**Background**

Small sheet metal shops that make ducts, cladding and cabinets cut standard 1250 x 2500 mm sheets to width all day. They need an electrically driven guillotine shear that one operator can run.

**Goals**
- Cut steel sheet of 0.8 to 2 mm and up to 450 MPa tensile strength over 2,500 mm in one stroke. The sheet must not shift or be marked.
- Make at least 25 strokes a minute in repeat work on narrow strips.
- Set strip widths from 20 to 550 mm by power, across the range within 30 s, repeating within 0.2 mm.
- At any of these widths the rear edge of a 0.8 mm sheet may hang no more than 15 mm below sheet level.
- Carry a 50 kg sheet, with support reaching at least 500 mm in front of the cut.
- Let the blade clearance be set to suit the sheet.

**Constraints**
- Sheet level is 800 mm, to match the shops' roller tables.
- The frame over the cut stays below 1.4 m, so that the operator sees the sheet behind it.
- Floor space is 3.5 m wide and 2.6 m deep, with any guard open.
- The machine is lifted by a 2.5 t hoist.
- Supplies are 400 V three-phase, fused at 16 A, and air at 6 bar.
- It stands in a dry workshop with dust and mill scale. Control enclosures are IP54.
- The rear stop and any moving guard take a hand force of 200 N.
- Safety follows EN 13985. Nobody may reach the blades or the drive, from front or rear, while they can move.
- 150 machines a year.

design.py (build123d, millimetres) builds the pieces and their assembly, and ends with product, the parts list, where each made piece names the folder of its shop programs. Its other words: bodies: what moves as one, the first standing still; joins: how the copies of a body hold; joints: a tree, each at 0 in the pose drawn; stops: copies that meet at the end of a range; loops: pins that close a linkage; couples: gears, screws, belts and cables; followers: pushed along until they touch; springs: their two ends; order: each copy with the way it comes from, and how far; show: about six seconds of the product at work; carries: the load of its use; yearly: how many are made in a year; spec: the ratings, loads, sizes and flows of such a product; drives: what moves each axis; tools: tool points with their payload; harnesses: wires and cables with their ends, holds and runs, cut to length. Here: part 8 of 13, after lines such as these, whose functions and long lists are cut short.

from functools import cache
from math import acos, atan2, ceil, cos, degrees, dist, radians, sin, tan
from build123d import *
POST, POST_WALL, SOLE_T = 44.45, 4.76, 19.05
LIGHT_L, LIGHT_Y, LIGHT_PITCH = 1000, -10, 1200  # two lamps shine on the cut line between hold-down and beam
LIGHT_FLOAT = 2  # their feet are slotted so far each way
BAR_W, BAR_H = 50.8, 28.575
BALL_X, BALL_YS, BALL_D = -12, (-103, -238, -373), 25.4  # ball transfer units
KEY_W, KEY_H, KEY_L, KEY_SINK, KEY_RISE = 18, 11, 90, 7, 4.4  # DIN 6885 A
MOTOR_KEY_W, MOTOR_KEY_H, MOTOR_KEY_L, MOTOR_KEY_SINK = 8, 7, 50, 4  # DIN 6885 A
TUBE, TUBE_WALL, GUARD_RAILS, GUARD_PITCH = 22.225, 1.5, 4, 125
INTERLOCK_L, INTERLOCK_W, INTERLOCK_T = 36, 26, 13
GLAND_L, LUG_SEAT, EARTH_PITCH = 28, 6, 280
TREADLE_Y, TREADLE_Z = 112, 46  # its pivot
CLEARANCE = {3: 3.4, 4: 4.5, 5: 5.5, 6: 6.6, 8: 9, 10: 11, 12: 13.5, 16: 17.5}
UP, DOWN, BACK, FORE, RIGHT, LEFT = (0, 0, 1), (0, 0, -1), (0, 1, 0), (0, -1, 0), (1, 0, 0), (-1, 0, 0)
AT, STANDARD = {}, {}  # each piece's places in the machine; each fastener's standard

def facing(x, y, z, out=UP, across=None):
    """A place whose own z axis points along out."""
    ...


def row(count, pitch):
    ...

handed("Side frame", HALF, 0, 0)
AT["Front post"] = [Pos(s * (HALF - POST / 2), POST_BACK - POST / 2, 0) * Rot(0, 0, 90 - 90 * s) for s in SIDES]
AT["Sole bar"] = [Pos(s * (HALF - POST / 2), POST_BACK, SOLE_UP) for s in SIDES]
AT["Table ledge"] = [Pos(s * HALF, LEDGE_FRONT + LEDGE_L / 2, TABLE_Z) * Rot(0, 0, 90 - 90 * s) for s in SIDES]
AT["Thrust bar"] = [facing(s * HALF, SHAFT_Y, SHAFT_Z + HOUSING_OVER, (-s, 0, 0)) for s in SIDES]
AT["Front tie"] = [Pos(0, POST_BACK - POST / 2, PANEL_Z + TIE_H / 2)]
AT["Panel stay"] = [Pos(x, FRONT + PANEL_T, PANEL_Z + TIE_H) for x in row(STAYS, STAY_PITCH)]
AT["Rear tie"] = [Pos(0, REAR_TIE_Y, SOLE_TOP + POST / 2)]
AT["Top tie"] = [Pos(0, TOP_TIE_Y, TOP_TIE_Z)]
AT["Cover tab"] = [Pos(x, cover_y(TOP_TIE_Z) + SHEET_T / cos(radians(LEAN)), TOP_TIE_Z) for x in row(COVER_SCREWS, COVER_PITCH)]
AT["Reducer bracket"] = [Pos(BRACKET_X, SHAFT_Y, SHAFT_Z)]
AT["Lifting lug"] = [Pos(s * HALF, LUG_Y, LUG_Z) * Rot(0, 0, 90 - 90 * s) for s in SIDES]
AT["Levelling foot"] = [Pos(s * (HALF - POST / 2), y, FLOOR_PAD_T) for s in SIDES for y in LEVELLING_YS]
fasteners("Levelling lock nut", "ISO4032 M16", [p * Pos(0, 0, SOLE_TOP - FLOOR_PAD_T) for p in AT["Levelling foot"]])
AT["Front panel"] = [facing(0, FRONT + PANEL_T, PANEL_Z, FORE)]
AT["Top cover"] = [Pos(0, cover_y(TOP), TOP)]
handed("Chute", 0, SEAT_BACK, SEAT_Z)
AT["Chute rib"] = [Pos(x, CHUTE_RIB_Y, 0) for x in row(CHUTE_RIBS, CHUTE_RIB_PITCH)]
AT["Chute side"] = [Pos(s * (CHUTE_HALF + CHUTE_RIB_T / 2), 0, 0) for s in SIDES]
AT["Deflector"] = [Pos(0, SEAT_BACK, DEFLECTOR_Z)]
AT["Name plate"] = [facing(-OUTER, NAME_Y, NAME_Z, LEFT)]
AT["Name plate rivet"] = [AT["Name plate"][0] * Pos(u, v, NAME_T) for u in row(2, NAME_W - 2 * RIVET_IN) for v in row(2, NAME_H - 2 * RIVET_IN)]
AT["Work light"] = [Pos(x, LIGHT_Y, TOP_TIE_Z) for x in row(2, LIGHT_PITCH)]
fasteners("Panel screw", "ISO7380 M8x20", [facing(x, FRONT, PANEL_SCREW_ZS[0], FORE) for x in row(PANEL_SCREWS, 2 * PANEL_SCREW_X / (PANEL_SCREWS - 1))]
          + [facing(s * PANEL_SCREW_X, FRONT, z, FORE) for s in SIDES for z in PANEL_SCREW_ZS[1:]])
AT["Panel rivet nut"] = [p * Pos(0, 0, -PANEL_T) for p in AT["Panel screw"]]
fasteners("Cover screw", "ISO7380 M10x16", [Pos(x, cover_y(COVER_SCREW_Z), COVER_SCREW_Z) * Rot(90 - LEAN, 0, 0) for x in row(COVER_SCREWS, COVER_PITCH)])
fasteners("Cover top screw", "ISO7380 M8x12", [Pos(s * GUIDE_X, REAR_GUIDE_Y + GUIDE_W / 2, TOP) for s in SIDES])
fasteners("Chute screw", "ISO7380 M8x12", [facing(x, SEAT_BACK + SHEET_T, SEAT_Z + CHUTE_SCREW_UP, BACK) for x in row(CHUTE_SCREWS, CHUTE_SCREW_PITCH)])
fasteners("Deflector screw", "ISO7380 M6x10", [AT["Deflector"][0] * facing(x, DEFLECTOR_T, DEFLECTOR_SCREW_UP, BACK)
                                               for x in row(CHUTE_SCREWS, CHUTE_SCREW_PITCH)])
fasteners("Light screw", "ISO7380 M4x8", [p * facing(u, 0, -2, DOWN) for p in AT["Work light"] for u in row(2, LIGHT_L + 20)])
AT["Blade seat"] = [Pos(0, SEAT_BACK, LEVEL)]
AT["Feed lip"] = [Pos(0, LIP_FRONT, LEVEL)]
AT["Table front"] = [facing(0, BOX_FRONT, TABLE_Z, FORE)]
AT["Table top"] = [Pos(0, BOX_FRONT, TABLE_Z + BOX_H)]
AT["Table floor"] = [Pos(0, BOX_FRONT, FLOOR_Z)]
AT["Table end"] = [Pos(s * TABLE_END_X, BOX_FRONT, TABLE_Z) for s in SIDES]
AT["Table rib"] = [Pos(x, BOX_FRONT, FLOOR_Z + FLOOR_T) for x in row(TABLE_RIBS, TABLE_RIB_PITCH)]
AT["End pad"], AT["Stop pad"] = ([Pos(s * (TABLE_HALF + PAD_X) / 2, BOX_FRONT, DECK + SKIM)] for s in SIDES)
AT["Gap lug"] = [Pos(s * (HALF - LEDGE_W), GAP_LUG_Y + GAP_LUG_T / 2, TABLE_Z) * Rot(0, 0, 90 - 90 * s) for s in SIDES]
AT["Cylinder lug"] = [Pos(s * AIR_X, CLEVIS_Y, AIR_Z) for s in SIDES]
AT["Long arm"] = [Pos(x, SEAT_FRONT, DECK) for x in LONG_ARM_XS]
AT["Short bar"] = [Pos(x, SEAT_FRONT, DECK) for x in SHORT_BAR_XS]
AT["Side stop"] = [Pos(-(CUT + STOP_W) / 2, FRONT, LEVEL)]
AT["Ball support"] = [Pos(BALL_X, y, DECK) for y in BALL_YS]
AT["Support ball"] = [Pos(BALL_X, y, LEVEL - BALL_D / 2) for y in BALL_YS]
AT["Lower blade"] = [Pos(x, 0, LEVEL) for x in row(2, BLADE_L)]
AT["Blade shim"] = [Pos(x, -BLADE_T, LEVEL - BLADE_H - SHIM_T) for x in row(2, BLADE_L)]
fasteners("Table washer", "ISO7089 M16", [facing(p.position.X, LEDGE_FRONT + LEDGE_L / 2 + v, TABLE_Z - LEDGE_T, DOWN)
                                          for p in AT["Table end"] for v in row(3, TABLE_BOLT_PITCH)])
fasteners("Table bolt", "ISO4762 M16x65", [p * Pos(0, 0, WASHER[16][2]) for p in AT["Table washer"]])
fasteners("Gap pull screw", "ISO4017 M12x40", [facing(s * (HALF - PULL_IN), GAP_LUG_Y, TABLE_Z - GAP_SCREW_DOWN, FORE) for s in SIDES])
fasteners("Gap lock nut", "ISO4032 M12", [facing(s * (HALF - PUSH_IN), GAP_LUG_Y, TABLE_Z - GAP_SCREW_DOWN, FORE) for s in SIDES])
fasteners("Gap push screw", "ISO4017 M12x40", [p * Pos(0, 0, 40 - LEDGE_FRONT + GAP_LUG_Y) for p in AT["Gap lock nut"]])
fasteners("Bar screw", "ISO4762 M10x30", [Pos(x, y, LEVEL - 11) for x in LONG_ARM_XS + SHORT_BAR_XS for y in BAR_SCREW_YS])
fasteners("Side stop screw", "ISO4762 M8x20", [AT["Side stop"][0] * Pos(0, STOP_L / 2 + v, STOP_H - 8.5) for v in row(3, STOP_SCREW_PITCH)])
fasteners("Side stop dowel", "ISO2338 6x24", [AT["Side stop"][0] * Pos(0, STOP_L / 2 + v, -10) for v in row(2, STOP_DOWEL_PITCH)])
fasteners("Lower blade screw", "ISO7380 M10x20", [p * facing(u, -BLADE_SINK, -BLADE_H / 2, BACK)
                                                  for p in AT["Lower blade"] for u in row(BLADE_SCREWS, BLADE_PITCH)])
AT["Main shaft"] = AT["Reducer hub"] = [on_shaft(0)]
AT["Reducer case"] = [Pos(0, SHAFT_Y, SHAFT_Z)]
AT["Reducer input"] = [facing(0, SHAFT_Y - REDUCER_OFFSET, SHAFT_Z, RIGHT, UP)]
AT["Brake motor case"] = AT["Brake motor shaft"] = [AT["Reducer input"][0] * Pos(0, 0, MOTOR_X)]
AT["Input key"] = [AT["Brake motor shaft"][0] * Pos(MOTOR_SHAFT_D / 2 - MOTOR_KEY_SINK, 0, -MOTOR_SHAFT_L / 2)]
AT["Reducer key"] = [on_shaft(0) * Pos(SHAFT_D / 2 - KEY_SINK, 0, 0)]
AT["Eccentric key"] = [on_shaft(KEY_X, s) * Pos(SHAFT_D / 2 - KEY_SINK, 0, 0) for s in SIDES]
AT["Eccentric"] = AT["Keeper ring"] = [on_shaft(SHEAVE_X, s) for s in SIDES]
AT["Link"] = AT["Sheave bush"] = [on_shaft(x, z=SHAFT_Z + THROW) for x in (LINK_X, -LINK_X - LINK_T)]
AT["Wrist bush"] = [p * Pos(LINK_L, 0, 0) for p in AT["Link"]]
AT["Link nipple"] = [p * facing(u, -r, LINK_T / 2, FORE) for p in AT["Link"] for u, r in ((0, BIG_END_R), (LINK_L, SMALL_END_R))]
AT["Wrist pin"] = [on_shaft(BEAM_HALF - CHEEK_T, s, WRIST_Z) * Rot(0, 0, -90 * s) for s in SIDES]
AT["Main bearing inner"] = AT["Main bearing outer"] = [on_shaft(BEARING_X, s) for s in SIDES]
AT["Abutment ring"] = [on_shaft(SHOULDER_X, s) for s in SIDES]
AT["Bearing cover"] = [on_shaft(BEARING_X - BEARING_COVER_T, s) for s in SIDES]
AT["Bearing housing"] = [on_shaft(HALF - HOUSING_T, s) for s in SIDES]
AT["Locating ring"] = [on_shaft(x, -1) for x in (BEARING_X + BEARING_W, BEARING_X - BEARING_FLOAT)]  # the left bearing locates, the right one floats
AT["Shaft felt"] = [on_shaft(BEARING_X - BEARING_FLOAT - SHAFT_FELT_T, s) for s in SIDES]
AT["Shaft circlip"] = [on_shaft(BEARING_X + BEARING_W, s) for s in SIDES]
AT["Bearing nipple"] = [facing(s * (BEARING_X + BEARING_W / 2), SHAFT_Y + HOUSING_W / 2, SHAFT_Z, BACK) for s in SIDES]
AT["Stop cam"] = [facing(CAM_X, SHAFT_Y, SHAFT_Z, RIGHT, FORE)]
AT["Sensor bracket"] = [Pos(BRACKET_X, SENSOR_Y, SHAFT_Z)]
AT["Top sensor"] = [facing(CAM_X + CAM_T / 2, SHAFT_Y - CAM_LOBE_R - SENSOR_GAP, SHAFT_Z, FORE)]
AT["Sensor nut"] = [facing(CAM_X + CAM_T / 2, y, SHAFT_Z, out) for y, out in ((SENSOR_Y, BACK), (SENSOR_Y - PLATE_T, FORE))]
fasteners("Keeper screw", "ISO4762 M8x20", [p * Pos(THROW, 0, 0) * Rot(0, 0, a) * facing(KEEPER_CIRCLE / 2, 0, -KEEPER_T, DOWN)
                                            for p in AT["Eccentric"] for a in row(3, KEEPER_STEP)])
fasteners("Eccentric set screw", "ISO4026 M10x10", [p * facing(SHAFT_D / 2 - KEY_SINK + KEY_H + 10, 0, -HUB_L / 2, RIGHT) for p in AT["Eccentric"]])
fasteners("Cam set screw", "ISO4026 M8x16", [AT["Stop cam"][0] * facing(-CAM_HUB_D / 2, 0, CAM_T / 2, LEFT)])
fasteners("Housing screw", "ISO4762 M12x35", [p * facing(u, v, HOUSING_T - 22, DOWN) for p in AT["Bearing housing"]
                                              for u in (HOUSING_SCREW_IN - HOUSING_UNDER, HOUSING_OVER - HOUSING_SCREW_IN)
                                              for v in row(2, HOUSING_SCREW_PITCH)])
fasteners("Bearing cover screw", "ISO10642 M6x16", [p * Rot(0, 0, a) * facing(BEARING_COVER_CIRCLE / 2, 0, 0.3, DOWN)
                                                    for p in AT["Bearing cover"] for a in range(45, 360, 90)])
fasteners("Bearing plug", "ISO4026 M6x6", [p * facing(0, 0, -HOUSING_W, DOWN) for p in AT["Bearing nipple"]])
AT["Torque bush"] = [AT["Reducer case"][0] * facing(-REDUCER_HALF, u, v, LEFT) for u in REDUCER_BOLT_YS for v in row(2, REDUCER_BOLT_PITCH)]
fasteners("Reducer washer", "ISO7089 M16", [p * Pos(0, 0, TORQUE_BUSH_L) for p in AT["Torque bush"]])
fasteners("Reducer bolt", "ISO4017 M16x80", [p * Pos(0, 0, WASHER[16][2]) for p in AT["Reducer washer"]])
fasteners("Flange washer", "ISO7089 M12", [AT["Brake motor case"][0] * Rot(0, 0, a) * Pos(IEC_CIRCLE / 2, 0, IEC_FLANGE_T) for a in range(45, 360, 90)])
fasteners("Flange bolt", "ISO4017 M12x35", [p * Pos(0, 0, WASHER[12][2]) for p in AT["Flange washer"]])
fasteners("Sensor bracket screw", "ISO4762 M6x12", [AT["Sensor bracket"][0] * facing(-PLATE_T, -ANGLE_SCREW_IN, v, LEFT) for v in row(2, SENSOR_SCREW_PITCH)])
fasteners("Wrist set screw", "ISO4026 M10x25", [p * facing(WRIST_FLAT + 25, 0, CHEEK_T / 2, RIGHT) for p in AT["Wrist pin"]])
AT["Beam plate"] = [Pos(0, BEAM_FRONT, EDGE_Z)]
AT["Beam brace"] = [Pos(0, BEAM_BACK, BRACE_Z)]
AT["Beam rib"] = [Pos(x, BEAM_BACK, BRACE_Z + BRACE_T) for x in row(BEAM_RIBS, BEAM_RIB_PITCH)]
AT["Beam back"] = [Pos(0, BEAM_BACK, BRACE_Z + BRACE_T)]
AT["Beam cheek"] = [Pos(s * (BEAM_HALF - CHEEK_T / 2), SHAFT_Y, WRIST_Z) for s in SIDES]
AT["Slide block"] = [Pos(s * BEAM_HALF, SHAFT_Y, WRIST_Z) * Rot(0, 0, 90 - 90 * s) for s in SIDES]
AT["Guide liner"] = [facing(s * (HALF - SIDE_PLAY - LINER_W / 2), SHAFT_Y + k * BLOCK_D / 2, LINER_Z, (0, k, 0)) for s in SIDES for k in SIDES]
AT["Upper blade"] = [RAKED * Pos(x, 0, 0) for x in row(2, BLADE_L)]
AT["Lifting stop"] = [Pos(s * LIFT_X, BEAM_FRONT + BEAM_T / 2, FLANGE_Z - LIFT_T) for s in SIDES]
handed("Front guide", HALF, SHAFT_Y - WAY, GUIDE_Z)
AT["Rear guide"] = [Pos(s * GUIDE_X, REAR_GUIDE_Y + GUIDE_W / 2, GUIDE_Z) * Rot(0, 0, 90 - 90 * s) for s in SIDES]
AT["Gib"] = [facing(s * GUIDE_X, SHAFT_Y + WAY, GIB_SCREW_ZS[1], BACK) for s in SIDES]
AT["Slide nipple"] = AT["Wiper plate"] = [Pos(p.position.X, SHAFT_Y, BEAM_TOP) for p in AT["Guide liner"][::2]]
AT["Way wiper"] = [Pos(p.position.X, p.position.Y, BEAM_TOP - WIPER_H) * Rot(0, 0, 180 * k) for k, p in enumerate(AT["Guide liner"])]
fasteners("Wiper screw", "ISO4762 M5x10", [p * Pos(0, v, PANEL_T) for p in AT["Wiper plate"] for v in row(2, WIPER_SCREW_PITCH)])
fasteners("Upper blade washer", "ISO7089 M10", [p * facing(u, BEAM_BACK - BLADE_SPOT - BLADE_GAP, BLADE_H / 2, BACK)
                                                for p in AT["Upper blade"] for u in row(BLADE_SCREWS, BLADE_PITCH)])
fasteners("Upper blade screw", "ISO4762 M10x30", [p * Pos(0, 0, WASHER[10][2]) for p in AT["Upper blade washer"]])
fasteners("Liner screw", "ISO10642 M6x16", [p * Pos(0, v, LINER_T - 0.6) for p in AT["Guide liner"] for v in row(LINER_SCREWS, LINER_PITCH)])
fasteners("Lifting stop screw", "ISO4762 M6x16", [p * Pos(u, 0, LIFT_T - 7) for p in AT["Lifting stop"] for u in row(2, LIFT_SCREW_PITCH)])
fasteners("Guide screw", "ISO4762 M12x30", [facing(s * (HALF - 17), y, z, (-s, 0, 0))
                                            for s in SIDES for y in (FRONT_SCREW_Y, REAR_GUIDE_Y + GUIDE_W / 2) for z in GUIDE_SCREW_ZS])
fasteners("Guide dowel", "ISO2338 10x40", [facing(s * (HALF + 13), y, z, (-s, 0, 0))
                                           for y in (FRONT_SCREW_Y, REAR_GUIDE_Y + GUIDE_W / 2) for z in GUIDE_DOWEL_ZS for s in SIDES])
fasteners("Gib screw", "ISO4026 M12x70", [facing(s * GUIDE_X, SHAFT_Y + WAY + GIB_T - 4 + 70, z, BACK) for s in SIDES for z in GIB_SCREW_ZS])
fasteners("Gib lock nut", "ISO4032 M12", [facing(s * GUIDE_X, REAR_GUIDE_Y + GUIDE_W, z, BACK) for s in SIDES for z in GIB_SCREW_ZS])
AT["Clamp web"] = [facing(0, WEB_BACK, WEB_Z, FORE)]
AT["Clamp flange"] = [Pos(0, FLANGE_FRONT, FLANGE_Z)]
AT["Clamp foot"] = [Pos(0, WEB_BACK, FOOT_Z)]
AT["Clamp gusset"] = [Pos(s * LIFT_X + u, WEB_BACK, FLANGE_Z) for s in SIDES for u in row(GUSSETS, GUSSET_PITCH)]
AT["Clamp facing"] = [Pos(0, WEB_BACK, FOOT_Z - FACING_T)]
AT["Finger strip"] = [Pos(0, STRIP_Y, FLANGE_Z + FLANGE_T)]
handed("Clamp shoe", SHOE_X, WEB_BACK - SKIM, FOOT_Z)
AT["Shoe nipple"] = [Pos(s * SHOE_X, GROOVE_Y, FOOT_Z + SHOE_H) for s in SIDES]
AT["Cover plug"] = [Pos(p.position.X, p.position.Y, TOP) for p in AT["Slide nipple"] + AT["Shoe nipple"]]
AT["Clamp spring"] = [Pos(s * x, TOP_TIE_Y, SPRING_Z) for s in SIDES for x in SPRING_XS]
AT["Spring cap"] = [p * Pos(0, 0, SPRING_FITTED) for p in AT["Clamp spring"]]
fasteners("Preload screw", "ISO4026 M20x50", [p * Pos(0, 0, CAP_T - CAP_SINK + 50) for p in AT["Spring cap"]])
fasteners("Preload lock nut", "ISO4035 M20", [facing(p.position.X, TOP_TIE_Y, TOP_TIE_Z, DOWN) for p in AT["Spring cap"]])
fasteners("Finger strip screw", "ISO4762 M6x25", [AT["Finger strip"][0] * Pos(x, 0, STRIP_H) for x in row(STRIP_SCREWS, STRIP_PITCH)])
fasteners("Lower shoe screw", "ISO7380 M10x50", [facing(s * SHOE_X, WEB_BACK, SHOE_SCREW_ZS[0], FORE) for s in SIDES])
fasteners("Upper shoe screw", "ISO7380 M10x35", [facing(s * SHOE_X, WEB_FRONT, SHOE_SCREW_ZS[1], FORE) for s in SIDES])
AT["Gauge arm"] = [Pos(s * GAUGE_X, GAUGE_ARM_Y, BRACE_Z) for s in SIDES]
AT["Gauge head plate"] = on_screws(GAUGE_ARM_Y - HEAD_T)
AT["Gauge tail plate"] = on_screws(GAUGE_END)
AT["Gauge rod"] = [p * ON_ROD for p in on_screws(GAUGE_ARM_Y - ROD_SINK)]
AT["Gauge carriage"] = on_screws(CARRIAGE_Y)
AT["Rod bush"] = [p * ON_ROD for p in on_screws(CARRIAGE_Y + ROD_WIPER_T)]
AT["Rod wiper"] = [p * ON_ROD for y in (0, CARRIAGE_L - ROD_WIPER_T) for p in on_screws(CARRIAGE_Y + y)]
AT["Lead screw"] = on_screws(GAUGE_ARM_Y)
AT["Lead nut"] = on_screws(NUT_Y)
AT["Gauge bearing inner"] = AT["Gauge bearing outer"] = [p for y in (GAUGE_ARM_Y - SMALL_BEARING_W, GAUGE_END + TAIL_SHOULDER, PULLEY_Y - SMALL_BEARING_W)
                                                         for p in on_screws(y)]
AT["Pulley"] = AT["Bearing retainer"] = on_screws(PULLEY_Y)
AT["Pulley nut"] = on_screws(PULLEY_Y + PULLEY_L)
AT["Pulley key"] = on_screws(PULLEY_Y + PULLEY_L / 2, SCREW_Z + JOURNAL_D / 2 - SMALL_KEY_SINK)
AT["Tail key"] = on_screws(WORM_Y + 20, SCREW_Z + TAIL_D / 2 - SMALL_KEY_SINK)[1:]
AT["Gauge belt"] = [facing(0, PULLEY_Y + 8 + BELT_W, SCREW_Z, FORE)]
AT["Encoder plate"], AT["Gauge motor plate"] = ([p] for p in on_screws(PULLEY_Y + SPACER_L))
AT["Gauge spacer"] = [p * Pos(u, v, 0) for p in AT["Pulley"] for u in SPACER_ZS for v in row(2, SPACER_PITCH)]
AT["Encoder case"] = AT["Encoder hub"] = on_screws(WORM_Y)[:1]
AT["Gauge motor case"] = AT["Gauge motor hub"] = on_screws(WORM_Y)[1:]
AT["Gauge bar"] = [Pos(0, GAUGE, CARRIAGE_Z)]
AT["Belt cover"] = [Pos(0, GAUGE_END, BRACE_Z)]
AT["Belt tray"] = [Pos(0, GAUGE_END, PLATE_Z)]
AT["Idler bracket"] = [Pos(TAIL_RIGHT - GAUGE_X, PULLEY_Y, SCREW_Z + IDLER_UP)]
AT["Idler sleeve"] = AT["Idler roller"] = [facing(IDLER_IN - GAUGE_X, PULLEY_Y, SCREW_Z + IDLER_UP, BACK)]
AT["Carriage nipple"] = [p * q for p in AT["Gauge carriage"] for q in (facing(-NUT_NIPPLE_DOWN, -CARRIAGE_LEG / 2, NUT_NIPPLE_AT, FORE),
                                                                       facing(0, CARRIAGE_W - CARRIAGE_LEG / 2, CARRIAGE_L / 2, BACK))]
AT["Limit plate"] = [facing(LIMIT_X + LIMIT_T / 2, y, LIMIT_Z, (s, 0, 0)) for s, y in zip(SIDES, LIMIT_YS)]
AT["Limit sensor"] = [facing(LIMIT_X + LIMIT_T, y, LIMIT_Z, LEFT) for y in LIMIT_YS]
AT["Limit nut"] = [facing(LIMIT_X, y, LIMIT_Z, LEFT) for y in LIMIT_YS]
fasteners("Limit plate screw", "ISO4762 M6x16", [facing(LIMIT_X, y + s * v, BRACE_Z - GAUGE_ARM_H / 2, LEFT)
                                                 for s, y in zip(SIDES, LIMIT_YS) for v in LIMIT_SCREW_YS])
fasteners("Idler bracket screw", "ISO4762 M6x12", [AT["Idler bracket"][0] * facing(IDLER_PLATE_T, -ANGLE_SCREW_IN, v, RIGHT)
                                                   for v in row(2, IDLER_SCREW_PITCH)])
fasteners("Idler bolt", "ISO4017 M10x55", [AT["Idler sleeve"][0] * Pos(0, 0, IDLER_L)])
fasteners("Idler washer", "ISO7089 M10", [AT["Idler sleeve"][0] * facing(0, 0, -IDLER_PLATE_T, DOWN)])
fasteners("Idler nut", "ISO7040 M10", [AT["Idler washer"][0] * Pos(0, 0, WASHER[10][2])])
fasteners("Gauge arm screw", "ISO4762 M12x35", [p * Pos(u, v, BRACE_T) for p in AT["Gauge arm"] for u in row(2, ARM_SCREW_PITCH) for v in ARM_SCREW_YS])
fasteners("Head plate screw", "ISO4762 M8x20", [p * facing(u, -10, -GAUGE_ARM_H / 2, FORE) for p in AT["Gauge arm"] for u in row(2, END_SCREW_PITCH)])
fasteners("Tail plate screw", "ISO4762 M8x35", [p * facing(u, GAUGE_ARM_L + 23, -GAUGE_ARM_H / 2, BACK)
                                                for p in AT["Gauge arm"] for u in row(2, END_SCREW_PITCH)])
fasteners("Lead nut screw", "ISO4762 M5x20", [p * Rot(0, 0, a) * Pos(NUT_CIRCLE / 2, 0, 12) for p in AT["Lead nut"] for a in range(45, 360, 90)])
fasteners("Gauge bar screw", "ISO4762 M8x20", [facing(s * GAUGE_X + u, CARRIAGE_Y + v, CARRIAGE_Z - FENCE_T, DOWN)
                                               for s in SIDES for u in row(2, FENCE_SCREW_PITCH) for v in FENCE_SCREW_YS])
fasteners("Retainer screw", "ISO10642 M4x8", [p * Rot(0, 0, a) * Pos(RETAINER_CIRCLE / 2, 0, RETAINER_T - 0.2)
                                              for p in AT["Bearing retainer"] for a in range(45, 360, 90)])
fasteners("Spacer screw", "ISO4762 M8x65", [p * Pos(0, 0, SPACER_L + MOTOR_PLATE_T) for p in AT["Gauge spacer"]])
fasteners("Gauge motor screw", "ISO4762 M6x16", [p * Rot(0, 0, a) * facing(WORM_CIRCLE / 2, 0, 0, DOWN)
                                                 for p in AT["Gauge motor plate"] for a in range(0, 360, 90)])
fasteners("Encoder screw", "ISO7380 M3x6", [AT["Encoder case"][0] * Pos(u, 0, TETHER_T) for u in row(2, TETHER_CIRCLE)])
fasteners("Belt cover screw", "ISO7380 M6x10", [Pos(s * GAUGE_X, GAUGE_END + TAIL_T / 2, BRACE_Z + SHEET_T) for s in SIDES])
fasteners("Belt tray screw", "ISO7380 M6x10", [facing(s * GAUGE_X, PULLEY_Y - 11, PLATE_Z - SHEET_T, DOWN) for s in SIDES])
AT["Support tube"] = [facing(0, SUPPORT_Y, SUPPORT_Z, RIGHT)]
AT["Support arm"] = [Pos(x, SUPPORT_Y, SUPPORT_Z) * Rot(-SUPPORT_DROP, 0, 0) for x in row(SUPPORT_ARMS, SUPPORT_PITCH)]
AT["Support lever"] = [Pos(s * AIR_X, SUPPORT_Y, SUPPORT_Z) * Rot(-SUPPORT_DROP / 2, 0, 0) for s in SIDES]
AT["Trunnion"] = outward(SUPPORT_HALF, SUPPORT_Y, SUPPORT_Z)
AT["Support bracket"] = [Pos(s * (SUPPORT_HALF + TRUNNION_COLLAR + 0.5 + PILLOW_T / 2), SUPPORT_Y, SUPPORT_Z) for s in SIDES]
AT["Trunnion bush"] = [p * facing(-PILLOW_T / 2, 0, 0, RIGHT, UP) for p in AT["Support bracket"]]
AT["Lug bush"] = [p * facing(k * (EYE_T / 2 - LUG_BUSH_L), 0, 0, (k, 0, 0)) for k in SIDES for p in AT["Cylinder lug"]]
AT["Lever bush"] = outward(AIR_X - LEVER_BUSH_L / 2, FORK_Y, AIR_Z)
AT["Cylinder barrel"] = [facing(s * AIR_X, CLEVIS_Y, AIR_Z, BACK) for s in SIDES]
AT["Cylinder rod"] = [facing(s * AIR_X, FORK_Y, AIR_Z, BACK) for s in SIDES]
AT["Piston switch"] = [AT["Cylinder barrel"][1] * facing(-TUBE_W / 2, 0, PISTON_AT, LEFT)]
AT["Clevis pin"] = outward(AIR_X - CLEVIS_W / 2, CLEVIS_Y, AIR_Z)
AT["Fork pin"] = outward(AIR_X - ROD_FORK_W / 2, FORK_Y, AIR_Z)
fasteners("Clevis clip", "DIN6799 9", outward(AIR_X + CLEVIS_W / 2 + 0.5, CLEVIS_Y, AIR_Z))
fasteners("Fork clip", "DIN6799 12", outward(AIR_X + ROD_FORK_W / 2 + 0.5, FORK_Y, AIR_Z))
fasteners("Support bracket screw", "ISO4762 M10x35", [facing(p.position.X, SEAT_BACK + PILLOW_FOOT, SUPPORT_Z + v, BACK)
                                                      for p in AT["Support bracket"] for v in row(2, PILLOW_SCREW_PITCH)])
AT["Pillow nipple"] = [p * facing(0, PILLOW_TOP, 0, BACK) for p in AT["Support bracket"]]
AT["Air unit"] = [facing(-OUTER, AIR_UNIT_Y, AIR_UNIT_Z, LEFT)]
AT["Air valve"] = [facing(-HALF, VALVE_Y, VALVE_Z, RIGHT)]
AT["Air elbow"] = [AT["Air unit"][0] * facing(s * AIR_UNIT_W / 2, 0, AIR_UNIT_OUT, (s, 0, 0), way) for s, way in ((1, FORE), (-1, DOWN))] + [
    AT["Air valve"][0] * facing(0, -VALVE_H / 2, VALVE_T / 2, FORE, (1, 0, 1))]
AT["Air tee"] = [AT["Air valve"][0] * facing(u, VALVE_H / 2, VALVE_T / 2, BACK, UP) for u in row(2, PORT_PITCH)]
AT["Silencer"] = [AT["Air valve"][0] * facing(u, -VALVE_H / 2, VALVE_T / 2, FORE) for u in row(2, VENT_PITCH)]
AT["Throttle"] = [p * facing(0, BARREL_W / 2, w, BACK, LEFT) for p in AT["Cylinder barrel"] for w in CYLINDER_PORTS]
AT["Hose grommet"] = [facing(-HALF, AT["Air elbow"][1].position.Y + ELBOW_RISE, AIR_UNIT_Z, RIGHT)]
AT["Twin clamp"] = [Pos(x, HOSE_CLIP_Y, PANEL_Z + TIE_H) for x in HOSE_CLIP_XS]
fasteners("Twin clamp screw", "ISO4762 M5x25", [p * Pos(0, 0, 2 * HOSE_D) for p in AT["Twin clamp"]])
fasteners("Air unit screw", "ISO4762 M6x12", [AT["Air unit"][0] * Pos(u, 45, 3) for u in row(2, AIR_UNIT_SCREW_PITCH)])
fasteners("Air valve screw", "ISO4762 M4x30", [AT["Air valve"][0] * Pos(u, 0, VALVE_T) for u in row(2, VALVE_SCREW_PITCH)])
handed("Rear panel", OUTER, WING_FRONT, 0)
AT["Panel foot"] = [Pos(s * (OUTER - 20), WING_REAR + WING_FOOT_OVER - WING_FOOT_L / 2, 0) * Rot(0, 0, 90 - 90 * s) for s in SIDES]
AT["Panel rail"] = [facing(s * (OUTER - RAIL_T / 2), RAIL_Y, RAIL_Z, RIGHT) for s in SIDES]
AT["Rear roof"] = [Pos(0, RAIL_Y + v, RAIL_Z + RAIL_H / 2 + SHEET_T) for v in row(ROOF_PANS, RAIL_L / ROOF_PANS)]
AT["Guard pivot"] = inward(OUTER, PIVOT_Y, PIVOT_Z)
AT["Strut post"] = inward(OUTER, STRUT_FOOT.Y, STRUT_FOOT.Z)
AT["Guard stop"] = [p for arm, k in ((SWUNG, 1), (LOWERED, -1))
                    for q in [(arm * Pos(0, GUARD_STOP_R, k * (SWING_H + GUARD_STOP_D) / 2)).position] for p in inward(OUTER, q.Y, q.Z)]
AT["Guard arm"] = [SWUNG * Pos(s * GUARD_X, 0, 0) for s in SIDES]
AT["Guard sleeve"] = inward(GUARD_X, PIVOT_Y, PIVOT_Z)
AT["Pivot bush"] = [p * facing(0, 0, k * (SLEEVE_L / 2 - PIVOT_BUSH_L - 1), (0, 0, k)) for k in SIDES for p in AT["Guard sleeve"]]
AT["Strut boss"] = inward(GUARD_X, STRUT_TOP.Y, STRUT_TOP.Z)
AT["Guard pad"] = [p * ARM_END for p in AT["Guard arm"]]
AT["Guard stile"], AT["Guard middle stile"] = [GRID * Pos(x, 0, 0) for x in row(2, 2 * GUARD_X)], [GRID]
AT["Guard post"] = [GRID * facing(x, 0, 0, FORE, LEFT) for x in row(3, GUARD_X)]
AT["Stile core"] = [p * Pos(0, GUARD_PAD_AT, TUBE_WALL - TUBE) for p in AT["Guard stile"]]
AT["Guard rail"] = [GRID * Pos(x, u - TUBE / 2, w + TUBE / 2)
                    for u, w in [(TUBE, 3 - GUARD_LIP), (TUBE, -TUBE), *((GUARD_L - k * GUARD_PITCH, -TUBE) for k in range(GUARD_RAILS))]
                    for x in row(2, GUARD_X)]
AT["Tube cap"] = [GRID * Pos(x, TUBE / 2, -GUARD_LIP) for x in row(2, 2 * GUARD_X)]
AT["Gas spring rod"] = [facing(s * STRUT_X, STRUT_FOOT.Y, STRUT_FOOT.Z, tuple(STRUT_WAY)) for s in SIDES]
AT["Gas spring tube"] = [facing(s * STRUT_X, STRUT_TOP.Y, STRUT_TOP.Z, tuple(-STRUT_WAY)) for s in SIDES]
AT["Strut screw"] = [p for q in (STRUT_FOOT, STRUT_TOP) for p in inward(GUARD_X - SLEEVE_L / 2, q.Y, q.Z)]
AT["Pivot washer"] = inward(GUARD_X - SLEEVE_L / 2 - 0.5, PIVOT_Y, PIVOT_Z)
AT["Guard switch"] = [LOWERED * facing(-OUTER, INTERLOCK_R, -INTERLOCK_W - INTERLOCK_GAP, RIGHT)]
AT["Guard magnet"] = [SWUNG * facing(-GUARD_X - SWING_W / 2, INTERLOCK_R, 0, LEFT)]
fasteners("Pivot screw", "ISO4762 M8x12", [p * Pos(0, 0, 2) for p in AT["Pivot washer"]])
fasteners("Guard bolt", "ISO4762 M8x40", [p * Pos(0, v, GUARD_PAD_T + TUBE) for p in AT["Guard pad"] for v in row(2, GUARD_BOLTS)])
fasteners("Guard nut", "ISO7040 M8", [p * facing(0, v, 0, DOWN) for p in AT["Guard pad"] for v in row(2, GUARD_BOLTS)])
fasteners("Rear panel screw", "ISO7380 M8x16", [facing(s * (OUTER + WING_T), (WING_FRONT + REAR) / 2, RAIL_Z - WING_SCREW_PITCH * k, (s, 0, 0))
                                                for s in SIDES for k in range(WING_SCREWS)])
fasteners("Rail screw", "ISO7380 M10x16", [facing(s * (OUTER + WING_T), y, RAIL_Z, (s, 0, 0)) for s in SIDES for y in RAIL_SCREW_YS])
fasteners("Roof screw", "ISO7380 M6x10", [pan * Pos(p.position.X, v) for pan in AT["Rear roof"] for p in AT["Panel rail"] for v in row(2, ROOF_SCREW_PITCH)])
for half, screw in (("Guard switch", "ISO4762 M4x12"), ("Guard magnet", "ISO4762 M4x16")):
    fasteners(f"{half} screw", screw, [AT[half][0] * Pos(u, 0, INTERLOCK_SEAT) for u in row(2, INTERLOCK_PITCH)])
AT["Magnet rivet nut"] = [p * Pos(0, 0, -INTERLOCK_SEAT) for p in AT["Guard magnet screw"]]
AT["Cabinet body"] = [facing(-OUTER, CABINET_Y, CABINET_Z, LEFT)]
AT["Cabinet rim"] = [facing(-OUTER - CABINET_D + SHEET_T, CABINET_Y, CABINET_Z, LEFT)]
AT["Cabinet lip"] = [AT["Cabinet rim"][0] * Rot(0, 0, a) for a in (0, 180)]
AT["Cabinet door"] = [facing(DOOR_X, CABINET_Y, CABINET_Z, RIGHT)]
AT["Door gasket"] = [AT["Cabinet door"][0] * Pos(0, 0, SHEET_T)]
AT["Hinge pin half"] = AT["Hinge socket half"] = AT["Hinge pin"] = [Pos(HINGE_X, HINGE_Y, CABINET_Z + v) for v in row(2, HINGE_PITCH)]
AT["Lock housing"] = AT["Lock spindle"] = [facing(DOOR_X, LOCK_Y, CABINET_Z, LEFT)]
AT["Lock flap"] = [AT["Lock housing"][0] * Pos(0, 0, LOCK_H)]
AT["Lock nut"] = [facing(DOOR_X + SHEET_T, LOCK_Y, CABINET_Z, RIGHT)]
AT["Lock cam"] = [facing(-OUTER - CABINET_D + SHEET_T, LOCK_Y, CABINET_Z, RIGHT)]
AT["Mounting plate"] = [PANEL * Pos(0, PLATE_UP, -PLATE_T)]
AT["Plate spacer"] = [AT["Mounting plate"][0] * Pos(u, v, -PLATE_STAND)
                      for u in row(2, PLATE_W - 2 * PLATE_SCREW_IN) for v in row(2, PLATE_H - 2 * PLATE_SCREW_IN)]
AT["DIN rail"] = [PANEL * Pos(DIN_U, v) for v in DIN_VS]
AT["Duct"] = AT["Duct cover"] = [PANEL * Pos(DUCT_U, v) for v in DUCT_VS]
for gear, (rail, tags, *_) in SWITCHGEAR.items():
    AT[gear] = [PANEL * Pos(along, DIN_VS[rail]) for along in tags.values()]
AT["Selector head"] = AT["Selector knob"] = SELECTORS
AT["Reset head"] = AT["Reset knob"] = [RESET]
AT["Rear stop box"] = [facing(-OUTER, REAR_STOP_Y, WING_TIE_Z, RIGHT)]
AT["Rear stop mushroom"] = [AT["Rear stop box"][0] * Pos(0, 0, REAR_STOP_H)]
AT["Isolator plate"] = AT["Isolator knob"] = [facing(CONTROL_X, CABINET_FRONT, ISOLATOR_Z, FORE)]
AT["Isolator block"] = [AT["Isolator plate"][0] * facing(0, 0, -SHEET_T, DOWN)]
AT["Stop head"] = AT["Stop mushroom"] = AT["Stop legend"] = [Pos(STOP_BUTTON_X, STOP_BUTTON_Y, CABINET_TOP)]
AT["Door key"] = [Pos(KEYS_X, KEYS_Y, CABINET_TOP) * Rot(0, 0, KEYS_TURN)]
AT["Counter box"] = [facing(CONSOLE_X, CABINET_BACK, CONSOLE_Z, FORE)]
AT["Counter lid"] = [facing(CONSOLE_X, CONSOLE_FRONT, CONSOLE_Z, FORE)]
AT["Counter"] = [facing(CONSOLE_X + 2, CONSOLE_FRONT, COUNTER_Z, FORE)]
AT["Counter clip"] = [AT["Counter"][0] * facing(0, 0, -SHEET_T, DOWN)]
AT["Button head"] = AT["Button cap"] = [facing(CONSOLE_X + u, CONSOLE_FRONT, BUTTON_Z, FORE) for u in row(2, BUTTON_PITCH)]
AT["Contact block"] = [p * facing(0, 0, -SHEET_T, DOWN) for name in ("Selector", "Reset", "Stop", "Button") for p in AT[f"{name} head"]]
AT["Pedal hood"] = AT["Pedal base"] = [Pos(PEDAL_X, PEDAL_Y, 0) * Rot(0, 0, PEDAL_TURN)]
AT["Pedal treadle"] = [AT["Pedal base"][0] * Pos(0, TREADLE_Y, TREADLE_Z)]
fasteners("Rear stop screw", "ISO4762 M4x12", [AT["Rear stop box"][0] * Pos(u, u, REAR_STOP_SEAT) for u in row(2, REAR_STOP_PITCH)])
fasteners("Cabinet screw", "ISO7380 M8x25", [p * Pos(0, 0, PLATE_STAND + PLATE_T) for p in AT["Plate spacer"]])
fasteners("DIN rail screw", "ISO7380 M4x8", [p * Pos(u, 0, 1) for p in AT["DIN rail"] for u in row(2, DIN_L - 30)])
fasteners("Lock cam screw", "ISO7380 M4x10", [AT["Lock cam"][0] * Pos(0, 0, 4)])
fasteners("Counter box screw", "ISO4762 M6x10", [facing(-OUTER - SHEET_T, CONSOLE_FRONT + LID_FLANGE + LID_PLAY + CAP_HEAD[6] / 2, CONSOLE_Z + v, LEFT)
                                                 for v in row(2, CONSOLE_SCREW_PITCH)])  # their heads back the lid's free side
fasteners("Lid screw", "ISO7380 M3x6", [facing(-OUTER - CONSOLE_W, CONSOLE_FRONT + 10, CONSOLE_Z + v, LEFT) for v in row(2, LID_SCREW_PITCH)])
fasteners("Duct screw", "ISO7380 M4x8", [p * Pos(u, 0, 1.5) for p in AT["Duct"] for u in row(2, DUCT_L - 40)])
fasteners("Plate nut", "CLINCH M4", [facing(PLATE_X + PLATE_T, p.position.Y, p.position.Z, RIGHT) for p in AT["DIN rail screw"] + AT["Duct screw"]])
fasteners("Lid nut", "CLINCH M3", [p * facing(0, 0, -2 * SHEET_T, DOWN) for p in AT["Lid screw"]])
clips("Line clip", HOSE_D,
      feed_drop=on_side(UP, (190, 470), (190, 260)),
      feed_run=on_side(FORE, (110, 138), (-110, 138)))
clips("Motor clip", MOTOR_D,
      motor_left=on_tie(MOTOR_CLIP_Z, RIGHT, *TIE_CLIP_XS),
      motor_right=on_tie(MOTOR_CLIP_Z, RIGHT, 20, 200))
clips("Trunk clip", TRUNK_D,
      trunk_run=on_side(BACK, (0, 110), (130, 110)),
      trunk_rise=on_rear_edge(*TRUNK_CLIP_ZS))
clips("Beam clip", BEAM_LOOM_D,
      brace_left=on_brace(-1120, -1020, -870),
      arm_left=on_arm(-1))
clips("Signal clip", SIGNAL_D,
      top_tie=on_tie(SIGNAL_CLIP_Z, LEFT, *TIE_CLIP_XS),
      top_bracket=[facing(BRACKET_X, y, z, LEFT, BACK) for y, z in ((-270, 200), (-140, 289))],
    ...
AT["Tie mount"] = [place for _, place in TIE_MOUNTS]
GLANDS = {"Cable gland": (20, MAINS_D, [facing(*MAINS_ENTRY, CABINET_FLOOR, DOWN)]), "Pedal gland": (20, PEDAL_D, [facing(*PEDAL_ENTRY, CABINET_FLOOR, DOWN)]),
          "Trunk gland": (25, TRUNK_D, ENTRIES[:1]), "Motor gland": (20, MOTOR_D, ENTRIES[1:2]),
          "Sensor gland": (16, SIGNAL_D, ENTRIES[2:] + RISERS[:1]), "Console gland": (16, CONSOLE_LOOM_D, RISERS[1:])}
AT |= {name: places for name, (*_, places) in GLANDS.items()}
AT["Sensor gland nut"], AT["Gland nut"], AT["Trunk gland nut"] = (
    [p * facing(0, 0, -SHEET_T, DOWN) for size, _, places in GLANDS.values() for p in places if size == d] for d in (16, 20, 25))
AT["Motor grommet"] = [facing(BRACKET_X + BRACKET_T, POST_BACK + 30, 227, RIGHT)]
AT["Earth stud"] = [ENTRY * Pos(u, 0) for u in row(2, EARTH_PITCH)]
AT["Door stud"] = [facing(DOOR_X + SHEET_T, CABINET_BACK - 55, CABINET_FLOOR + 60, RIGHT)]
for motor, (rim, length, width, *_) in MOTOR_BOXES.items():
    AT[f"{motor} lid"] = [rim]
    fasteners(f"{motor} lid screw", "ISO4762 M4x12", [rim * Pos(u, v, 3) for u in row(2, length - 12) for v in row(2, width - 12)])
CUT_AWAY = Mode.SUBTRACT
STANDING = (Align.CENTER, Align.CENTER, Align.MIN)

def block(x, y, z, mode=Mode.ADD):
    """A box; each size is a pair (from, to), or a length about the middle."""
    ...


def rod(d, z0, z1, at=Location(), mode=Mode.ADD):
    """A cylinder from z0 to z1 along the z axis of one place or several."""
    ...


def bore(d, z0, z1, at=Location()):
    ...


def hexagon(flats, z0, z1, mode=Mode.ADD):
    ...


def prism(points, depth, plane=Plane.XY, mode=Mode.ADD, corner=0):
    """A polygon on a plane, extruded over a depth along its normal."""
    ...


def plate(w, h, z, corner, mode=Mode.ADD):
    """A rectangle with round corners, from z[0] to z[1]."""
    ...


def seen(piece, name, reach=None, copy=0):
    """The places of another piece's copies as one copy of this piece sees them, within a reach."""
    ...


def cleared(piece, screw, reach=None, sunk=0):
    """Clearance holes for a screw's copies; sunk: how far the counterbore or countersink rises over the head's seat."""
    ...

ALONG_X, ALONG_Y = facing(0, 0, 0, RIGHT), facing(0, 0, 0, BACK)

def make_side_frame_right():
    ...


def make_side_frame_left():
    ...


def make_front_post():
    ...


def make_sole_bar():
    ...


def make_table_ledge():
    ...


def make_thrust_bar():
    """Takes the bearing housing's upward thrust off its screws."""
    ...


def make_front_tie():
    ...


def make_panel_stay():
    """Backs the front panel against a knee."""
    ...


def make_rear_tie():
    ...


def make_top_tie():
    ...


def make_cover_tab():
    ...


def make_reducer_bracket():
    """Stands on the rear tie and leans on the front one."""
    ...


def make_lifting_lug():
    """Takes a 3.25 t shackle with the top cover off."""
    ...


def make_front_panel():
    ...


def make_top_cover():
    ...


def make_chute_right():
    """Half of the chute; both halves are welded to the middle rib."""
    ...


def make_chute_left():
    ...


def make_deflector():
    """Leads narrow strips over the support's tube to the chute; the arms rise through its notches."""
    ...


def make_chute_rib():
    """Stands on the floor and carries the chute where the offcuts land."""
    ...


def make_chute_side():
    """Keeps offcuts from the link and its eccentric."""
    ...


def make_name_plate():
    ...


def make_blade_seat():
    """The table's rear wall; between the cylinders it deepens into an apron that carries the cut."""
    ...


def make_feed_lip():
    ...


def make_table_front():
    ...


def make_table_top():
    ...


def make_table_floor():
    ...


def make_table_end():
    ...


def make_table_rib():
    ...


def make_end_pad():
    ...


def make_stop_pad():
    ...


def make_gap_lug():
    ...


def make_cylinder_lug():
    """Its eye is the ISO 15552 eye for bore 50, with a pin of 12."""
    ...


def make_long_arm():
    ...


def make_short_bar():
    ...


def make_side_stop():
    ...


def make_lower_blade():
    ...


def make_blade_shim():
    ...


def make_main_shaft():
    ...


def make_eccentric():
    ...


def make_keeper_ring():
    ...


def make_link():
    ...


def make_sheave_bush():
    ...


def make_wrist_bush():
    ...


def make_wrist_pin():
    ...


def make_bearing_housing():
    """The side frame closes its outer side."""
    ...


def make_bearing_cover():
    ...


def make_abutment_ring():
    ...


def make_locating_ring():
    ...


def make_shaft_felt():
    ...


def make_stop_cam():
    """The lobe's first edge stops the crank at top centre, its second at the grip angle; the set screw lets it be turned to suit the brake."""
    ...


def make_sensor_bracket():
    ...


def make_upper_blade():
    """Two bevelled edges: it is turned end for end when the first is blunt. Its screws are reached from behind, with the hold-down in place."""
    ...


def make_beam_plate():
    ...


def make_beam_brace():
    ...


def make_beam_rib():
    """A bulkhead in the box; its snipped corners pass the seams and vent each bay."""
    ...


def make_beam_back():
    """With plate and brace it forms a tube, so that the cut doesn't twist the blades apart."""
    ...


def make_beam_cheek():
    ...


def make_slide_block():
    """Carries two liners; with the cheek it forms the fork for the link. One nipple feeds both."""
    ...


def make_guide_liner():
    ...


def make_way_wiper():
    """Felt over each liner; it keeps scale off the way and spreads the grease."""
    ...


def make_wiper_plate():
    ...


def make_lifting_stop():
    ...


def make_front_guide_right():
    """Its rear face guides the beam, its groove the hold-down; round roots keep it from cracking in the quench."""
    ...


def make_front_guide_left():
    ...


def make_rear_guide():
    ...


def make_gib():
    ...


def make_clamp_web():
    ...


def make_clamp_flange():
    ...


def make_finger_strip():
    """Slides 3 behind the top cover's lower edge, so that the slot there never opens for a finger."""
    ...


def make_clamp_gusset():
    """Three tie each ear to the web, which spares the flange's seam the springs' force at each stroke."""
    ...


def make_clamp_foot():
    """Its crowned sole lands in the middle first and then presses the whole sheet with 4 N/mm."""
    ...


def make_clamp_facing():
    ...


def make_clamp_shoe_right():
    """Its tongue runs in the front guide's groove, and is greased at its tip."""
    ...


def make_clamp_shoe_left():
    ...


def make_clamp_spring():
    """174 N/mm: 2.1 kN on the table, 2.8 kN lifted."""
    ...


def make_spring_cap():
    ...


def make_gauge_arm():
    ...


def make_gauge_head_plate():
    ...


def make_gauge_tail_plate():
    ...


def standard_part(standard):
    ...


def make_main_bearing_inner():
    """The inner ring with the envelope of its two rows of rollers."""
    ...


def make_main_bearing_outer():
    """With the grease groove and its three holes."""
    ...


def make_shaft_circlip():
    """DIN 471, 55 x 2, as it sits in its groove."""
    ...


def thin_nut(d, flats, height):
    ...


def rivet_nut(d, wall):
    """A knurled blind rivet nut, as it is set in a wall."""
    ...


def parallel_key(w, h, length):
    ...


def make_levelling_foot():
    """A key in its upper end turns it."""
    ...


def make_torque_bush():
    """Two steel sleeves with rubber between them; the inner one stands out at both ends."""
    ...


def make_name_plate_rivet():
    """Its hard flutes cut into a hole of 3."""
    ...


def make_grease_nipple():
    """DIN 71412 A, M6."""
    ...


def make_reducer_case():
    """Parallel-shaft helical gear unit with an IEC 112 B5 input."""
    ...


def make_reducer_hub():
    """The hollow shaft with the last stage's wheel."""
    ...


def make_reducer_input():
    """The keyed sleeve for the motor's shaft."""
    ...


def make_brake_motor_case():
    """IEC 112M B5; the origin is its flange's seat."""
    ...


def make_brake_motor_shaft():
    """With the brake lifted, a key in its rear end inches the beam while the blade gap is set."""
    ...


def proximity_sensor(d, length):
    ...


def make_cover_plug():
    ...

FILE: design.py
def gland(name):
    d, cable, _ = GLANDS[name]
    with BuildPart() as part:
        rod(d, -9, 0)
        hexagon(d + 7, 0, 5)
        hexagon(d + 4, 5, 20)
        rod(d, 20, GLAND_L)
        chamfer(part.edges().sort_by(Axis.Z)[-1], 2.5)
        bore(cable, -9, GLAND_L)
        bore(d - 5, -9, 12)
    return part.part


def interlock_half(name):
    """The coded magnet on the guard's arm, or the switch that it faces when the guard is down."""
    with BuildPart() as part:
        plate(INTERLOCK_L, INTERLOCK_W, (0, INTERLOCK_T), 2)
        cleared(name, f"{name} screw", sunk=INTERLOCK_T)
    return part.part


def make_work_light():
    with BuildPart() as part:
        block(LIGHT_L + 40, 22, (-2, 0))
        block(LIGHT_L, 22, (-14, 0))
        with BuildSketch(*map(Plane, seen("Work light", "Light screw", 600))):
            SlotCenterToCenter(2 * LIGHT_FLOAT, CLEARANCE[4])
        extrude(amount=-2, mode=CUT_AWAY)
    return part.part


HOOD_ROWS = ((0, 73, 103, 46, 118), (85, 64, 93, 34, 111), (175, 46, 73, 30, 89))  # along, half width, shoulder, half roof, roof


def hood_body(wall, mode):
    with BuildPart(mode=Mode.PRIVATE) as body:
        for y, half, shoulder, roof, top in HOOD_ROWS:
            with BuildSketch(Plane.XZ.offset(wall * (y > 100) - y)):
                right = [(half - wall, 0), (half - wall, shoulder - wall * 0.6), (roof - wall * 0.3, top - wall)]
                Polygon(*right, *[(-x, z) for x, z in right[::-1]], align=None)
        loft(ruled=True)
    add(body.part, mode=mode)


def make_pedal_hood():
    """The boss on its roof takes a carrying rod."""
    boss = Pos(0, 30, 112)
    with BuildPart() as part:
        hood_body(0, Mode.ADD)
        with Locations(boss):
            Cone(13, 7, 11, align=STANDING)
            block(56, 4, (0, 5.5))
        bore(6.8, 3, 11, boss)
        hood_body(3, CUT_AWAY)
        bore(16, 160, 180, facing(20, 0, 62, BACK))
    return part.part


def make_pedal_base():
    gland = facing(20, 0, 62, BACK)
    with BuildPart() as part:
        block(80, (4, 172), (0, 4))
        block(80, (TREADLE_Y + 12, 172), (0, 70))
        block(60, (45, TREADLE_Y + 12), (0, 16))
        with Locations([(x, 0) for x in row(2, 72)]):
            block(8, (TREADLE_Y - 8, TREADLE_Y + 12), (0, TREADLE_Z + 8))
        rod(5.9, -40, 40, facing(0, TREADLE_Y, TREADLE_Z, RIGHT))
        rod(16, 172, 175, gland)
        rod(22, 175, 200, gland)
    return part.part


def make_pedal_treadle():
    with BuildPart() as part:
        prism([(-108, -10), (-10, 2), (-10, 6), (-108, -6)], 82, Plane.YZ)
        block(24, (-108, -94), (-12, 0), CUT_AWAY)
        prism([(-12, 1), (0, 0), (0, 7), (-12, 5)], 63.6, Plane.YZ)
        rod(14, -31.8, 31.8, ALONG_X)
        bore(6, -32, 32, ALONG_X)
    return part.part


def make_ball_support():
    """Ball transfer unit on an M10 stud; its ball's top is at the sheet level."""
    with BuildPart() as part:
        rod(10, -14, 0)
        hexagon(32, 0, 6)
        rod(31, 6, 17)
        with Locations((0, 0, BAR_H - BALL_D / 2)):
            Sphere(BALL_D / 2, mode=CUT_AWAY)
    return part.part


def make_support_ball():
    with BuildPart() as part:
        Sphere(BALL_D / 2 - 0.02)
    return part.part


def make_tube_cap():
    with BuildPart() as part:
        plate(TUBE, TUBE, (-5, 0), 2.5)
        plate(TUBE - 2 * TUBE_WALL, TUBE - 2 * TUBE_WALL, (0, 12), 1.5)  # its ribs as they lie in the tube
    return part.part


# ---------------------------------------------------------------- Assembly
def copies(name, piece=None):
    piece = piece or standard_part(STANDARD[name])
    return [place * piece for place in AT[name]]


if __name__ == "__main__":
    assembly = Compound(children=[
        *copies("Side frame right", make_side_frame_right()),  # Side frame right
        *copies("Side frame left", make_side_frame_left()),  # Side frame left
        *copies("Front post", make_front_post()),  # Front post
        *copies("Sole bar", make_sole_bar()),  # Sole bar
        *copies("Table ledge", make_table_ledge()),  # Table ledge
        *copies("Thrust bar", make_thrust_bar()),  # Thrust bar
        *copies("Front tie", make_front_tie()),  # Front tie
        *copies("Panel stay", make_panel_stay()),  # Panel stay
        *copies("Rear tie", make_rear_tie()),  # Rear tie
        *copies("Top tie", make_top_tie()),  # Top tie
        *copies("Cover tab", make_cover_tab()),  # Cover tab
        *copies("Reducer bracket", make_reducer_bracket()),  # Reducer bracket
        *copies("Lifting lug", make_lifting_lug()),  # Lifting lug
        *copies("Levelling foot", make_levelling_foot()),  # Levelling foot
        *copies("Levelling lock nut"),  # Levelling lock nut
        *copies("Front panel", make_front_panel()),  # Front panel
        *copies("Top cover", make_top_cover()),  # Top cover
        *copies("Cover plug", make_cover_plug()),  # Cover plug
        *copies("Chute right", make_chute_right()),  # Chute right
        *copies("Chute left", make_chute_left()),  # Chute left
        *copies("Chute rib", make_chute_rib()),  # Chute rib
        *copies("Chute side", make_chute_side()),  # Chute side
        *copies("Deflector", make_deflector()),  # Deflector
        *copies("Name plate", make_name_plate()),  # Name plate
        *copies("Name plate rivet", make_name_plate_rivet()),  # Name plate rivet
        *copies("Work light", make_work_light()),  # Work light
        *copies("Panel screw"),  # Panel screw
        *copies("Panel rivet nut", rivet_nut(8, POST_WALL)),  # Panel rivet nut
        *copies("Cover screw"),  # Cover screw
        *copies("Cover top screw"),  # Cover top screw
        *copies("Chute screw"),  # Chute screw
        *copies("Deflector screw"),  # Deflector screw
        *copies("Light screw"),  # Light screw
        *copies("Blade seat", make_blade_seat()),  # Blade seat
        *copies("Feed lip", make_feed_lip()),  # Feed lip
        *copies("Table front", make_table_front()),  # Table front
        *copies("Table top", make_table_top()),  # Table top
        *copies("Table floor", make_table_floor()),  # Table floor
        *copies("Table end", make_table_end()),  # Table end
        *copies("Table rib", make_table_rib()),  # Table rib
        *copies("End pad", make_end_pad()),  # End pad
        *copies("Stop pad", make_stop_pad()),  # Stop pad
        *copies("Gap lug", make_gap_lug()),  # Gap lug
        *copies("Cylinder lug", make_cylinder_lug()),  # Cylinder lug
        *copies("Long arm", make_long_arm()),  # Long arm
        *copies("Short bar", make_short_bar()),  # Short bar
        *copies("Side stop", make_side_stop()),  # Side stop
        *copies("Ball support", make_ball_support()),  # Ball support
        *copies("Support ball", make_support_ball()),  # Support ball
        *copies("Lower blade", make_lower_blade()),  # Lower blade
        *copies("Blade shim", make_blade_shim()),  # Blade shim
        *copies("Table washer"),  # Table washer
        *copies("Table bolt"),  # Table bolt
        *copies("Gap pull screw"),  # Gap pull screw
        *copies("Gap lock nut"),  # Gap lock nut
        *copies("Gap push screw"),  # Gap push screw
        *copies("Bar screw"),  # Bar screw
        *copies("Side stop screw"),  # Side stop screw
        *copies("Side stop dowel"),  # Side stop dowel
        *copies("Lower blade screw"),  # Lower blade screw
        *copies("Main shaft", make_main_shaft()),  # Main shaft
        *copies("Reducer case", make_reducer_case()),  # Reducer case
        *copies("Reducer hub", make_reducer_hub()),  # Reducer hub
        *copies("Reducer input", make_reducer_input()),  # Reducer input
        *copies("Brake motor case", make_brake_motor_case()),  # Brake motor case
        *copies("Brake motor shaft", make_brake_motor_shaft()),  # Brake motor shaft
        *copies("Input key", parallel_key(MOTOR_KEY_W, MOTOR_KEY_H, MOTOR_KEY_L)),  # Input key
        *copies("Flange washer"),  # Flange washer
        *copies("Flange bolt"),  # Flange bolt
        *copies("Reducer key", parallel_key(KEY_W, KEY_H, 2 * KEY_L)),  # Reducer key
        *copies("Eccentric key", parallel_key(KEY_W, KEY_H, KEY_L)),  # Eccentric key
        *copies("Eccentric", make_eccentric()),  # Eccentric
        *copies("Keeper ring", make_keeper_ring()),  # Keeper ring
        *copies("Link", make_link()),  # Link
        *copies("Sheave bush", make_sheave_bush()),  # Sheave bush
        *copies("Wrist bush", make_wrist_bush()),  # Wrist bush
        *copies("Link nipple", make_grease_nipple()),  # Link nipple
        *copies("Wrist pin", make_wrist_pin()),  # Wrist pin
        *copies("Main bearing inner", make_main_bearing_inner()),  # Main bearing inner
        *copies("Main bearing outer", make_main_bearing_outer()),  # Main bearing outer
        *copies("Bearing cover", make_bearing_cover()),  # Bearing cover
        *copies("Abutment ring", make_abutment_ring()),  # Abutment ring
        *copies("Locating ring", make_locating_ring()),  # Locating ring
        *copies("Shaft felt", make_shaft_felt()),  # Shaft felt
        *copies("Shaft circlip", make_shaft_circlip()),  # Shaft circlip
        *copies("Bearing nipple", make_grease_nipple()),  # Bearing nipple
        *copies("Bearing plug"),  # Bearing plug
        *copies("Bearing housing", make_bearing_housing()),  # Bearing housing
        *copies("Stop cam", make_stop_cam()),  # Stop cam
        *copies("Sensor bracket", make_sensor_bracket()),  # Sensor bracket
        *copies("Top sensor", proximity_sensor(18, 50)),  # Top sensor
        *copies("Sensor nut", thin_nut(18, 24, 4)),  # Sensor nut
        *copies("Keeper screw"),  # Keeper screw
        *copies("Eccentric set screw"),  # Eccentric set screw
        *copies("Cam set screw"),  # Cam set screw
        *copies("Housing screw"),  # Housing screw
        *copies("Bearing cover screw"),  # Bearing cover screw
        *copies("Torque bush", make_torque_bush()),  # Torque bush
        *copies("Reducer washer"),  # Reducer washer
        *copies("Reducer bolt"),  # Reducer bolt
        *copies("Sensor bracket screw"),  # Sensor bracket screw
        *copies("Wrist set screw"),  # Wrist set screw
        *copies("Beam plate", make_beam_plate()),  # Beam plate
        *copies("Beam brace", make_beam_brace()),  # Beam brace
        *copies("Beam rib", make_beam_rib()),  # Beam rib
        *copies("Beam back", make_beam_back()),  # Beam back
        *copies("Beam cheek", make_beam_cheek()),  # Beam cheek
        *copies("Slide block", make_slide_block()),  # Slide block
        *copies("Guide liner", make_guide_liner()),  # Guide liner
        *copies("Upper blade", make_upper_blade()),  # Upper blade
        *copies("Lifting stop", make_lifting_stop()),  # Lifting stop
        *copies("Front guide right", make_front_guide_right()),  # Front guide right
        *copies("Front guide left", make_front_guide_left()),  # Front guide left
        *copies("Rear guide", make_rear_guide()),  # Rear guide
        *copies("Gib", make_gib()),  # Gib
        *copies("Upper blade washer"),  # Upper blade washer
        *copies("Upper blade screw"),  # Upper blade screw
        *copies("Liner screw"),  # Liner screw
        *copies("Lifting stop screw"),  # Lifting stop screw
        *copies("Guide screw"),  # Guide screw
        *copies("Guide dowel"),  # Guide dowel
        *copies("Slide nipple", make_grease_nipple()),  # Slide nipple
        *copies("Way wiper", make_way_wiper()),  # Way wiper
        *copies("Wiper plate", make_wiper_plate()),  # Wiper plate
        *copies("Wiper screw"),  # Wiper screw
        *copies("Gib screw"),  # Gib screw
        *copies("Gib lock nut"),  # Gib lock nut
        *copies("Clamp web", make_clamp_web()),  # Clamp web
        *copies("Clamp flange", make_clamp_flange()),  # Clamp flange
        *copies("Clamp gusset", make_clamp_gusset()),  # Clamp gusset
        *copies("Clamp foot", make_clamp_foot()),  # Clamp foot
        *copies("Clamp facing", make_clamp_facing()),  # Clamp facing
        *copies("Clamp shoe right", make_clamp_shoe_right()),  # Clamp shoe right
        *copies("Clamp shoe left", make_clamp_shoe_left()),  # Clamp shoe left
        *copies("Shoe nipple", make_grease_nipple()),  # Shoe nipple
        *copies("Clamp spring", make_clamp_spring()),  # Clamp spring
        *copies("Spring cap", make_spring_cap()),  # Spring cap
        *copies("Preload screw"),  # Preload screw
        *copies("Preload lock nut"),  # Preload lock nut
        *copies("Finger strip", make_finger_strip()),  # Finger strip
        *copies("Finger strip screw"),  # Finger strip screw
        *copies("Lower shoe screw"),  # Lower shoe screw
        *copies("Upper shoe screw"),  # Upper shoe screw
        *copies("Gauge arm", make_gauge_arm()),  # Gauge arm
        *copies("Gauge head plate", make_gauge_head_plate()),  # Gauge head plate
        *copies("Gauge tail plate", make_gauge_tail_plate()),  # Gauge tail plate
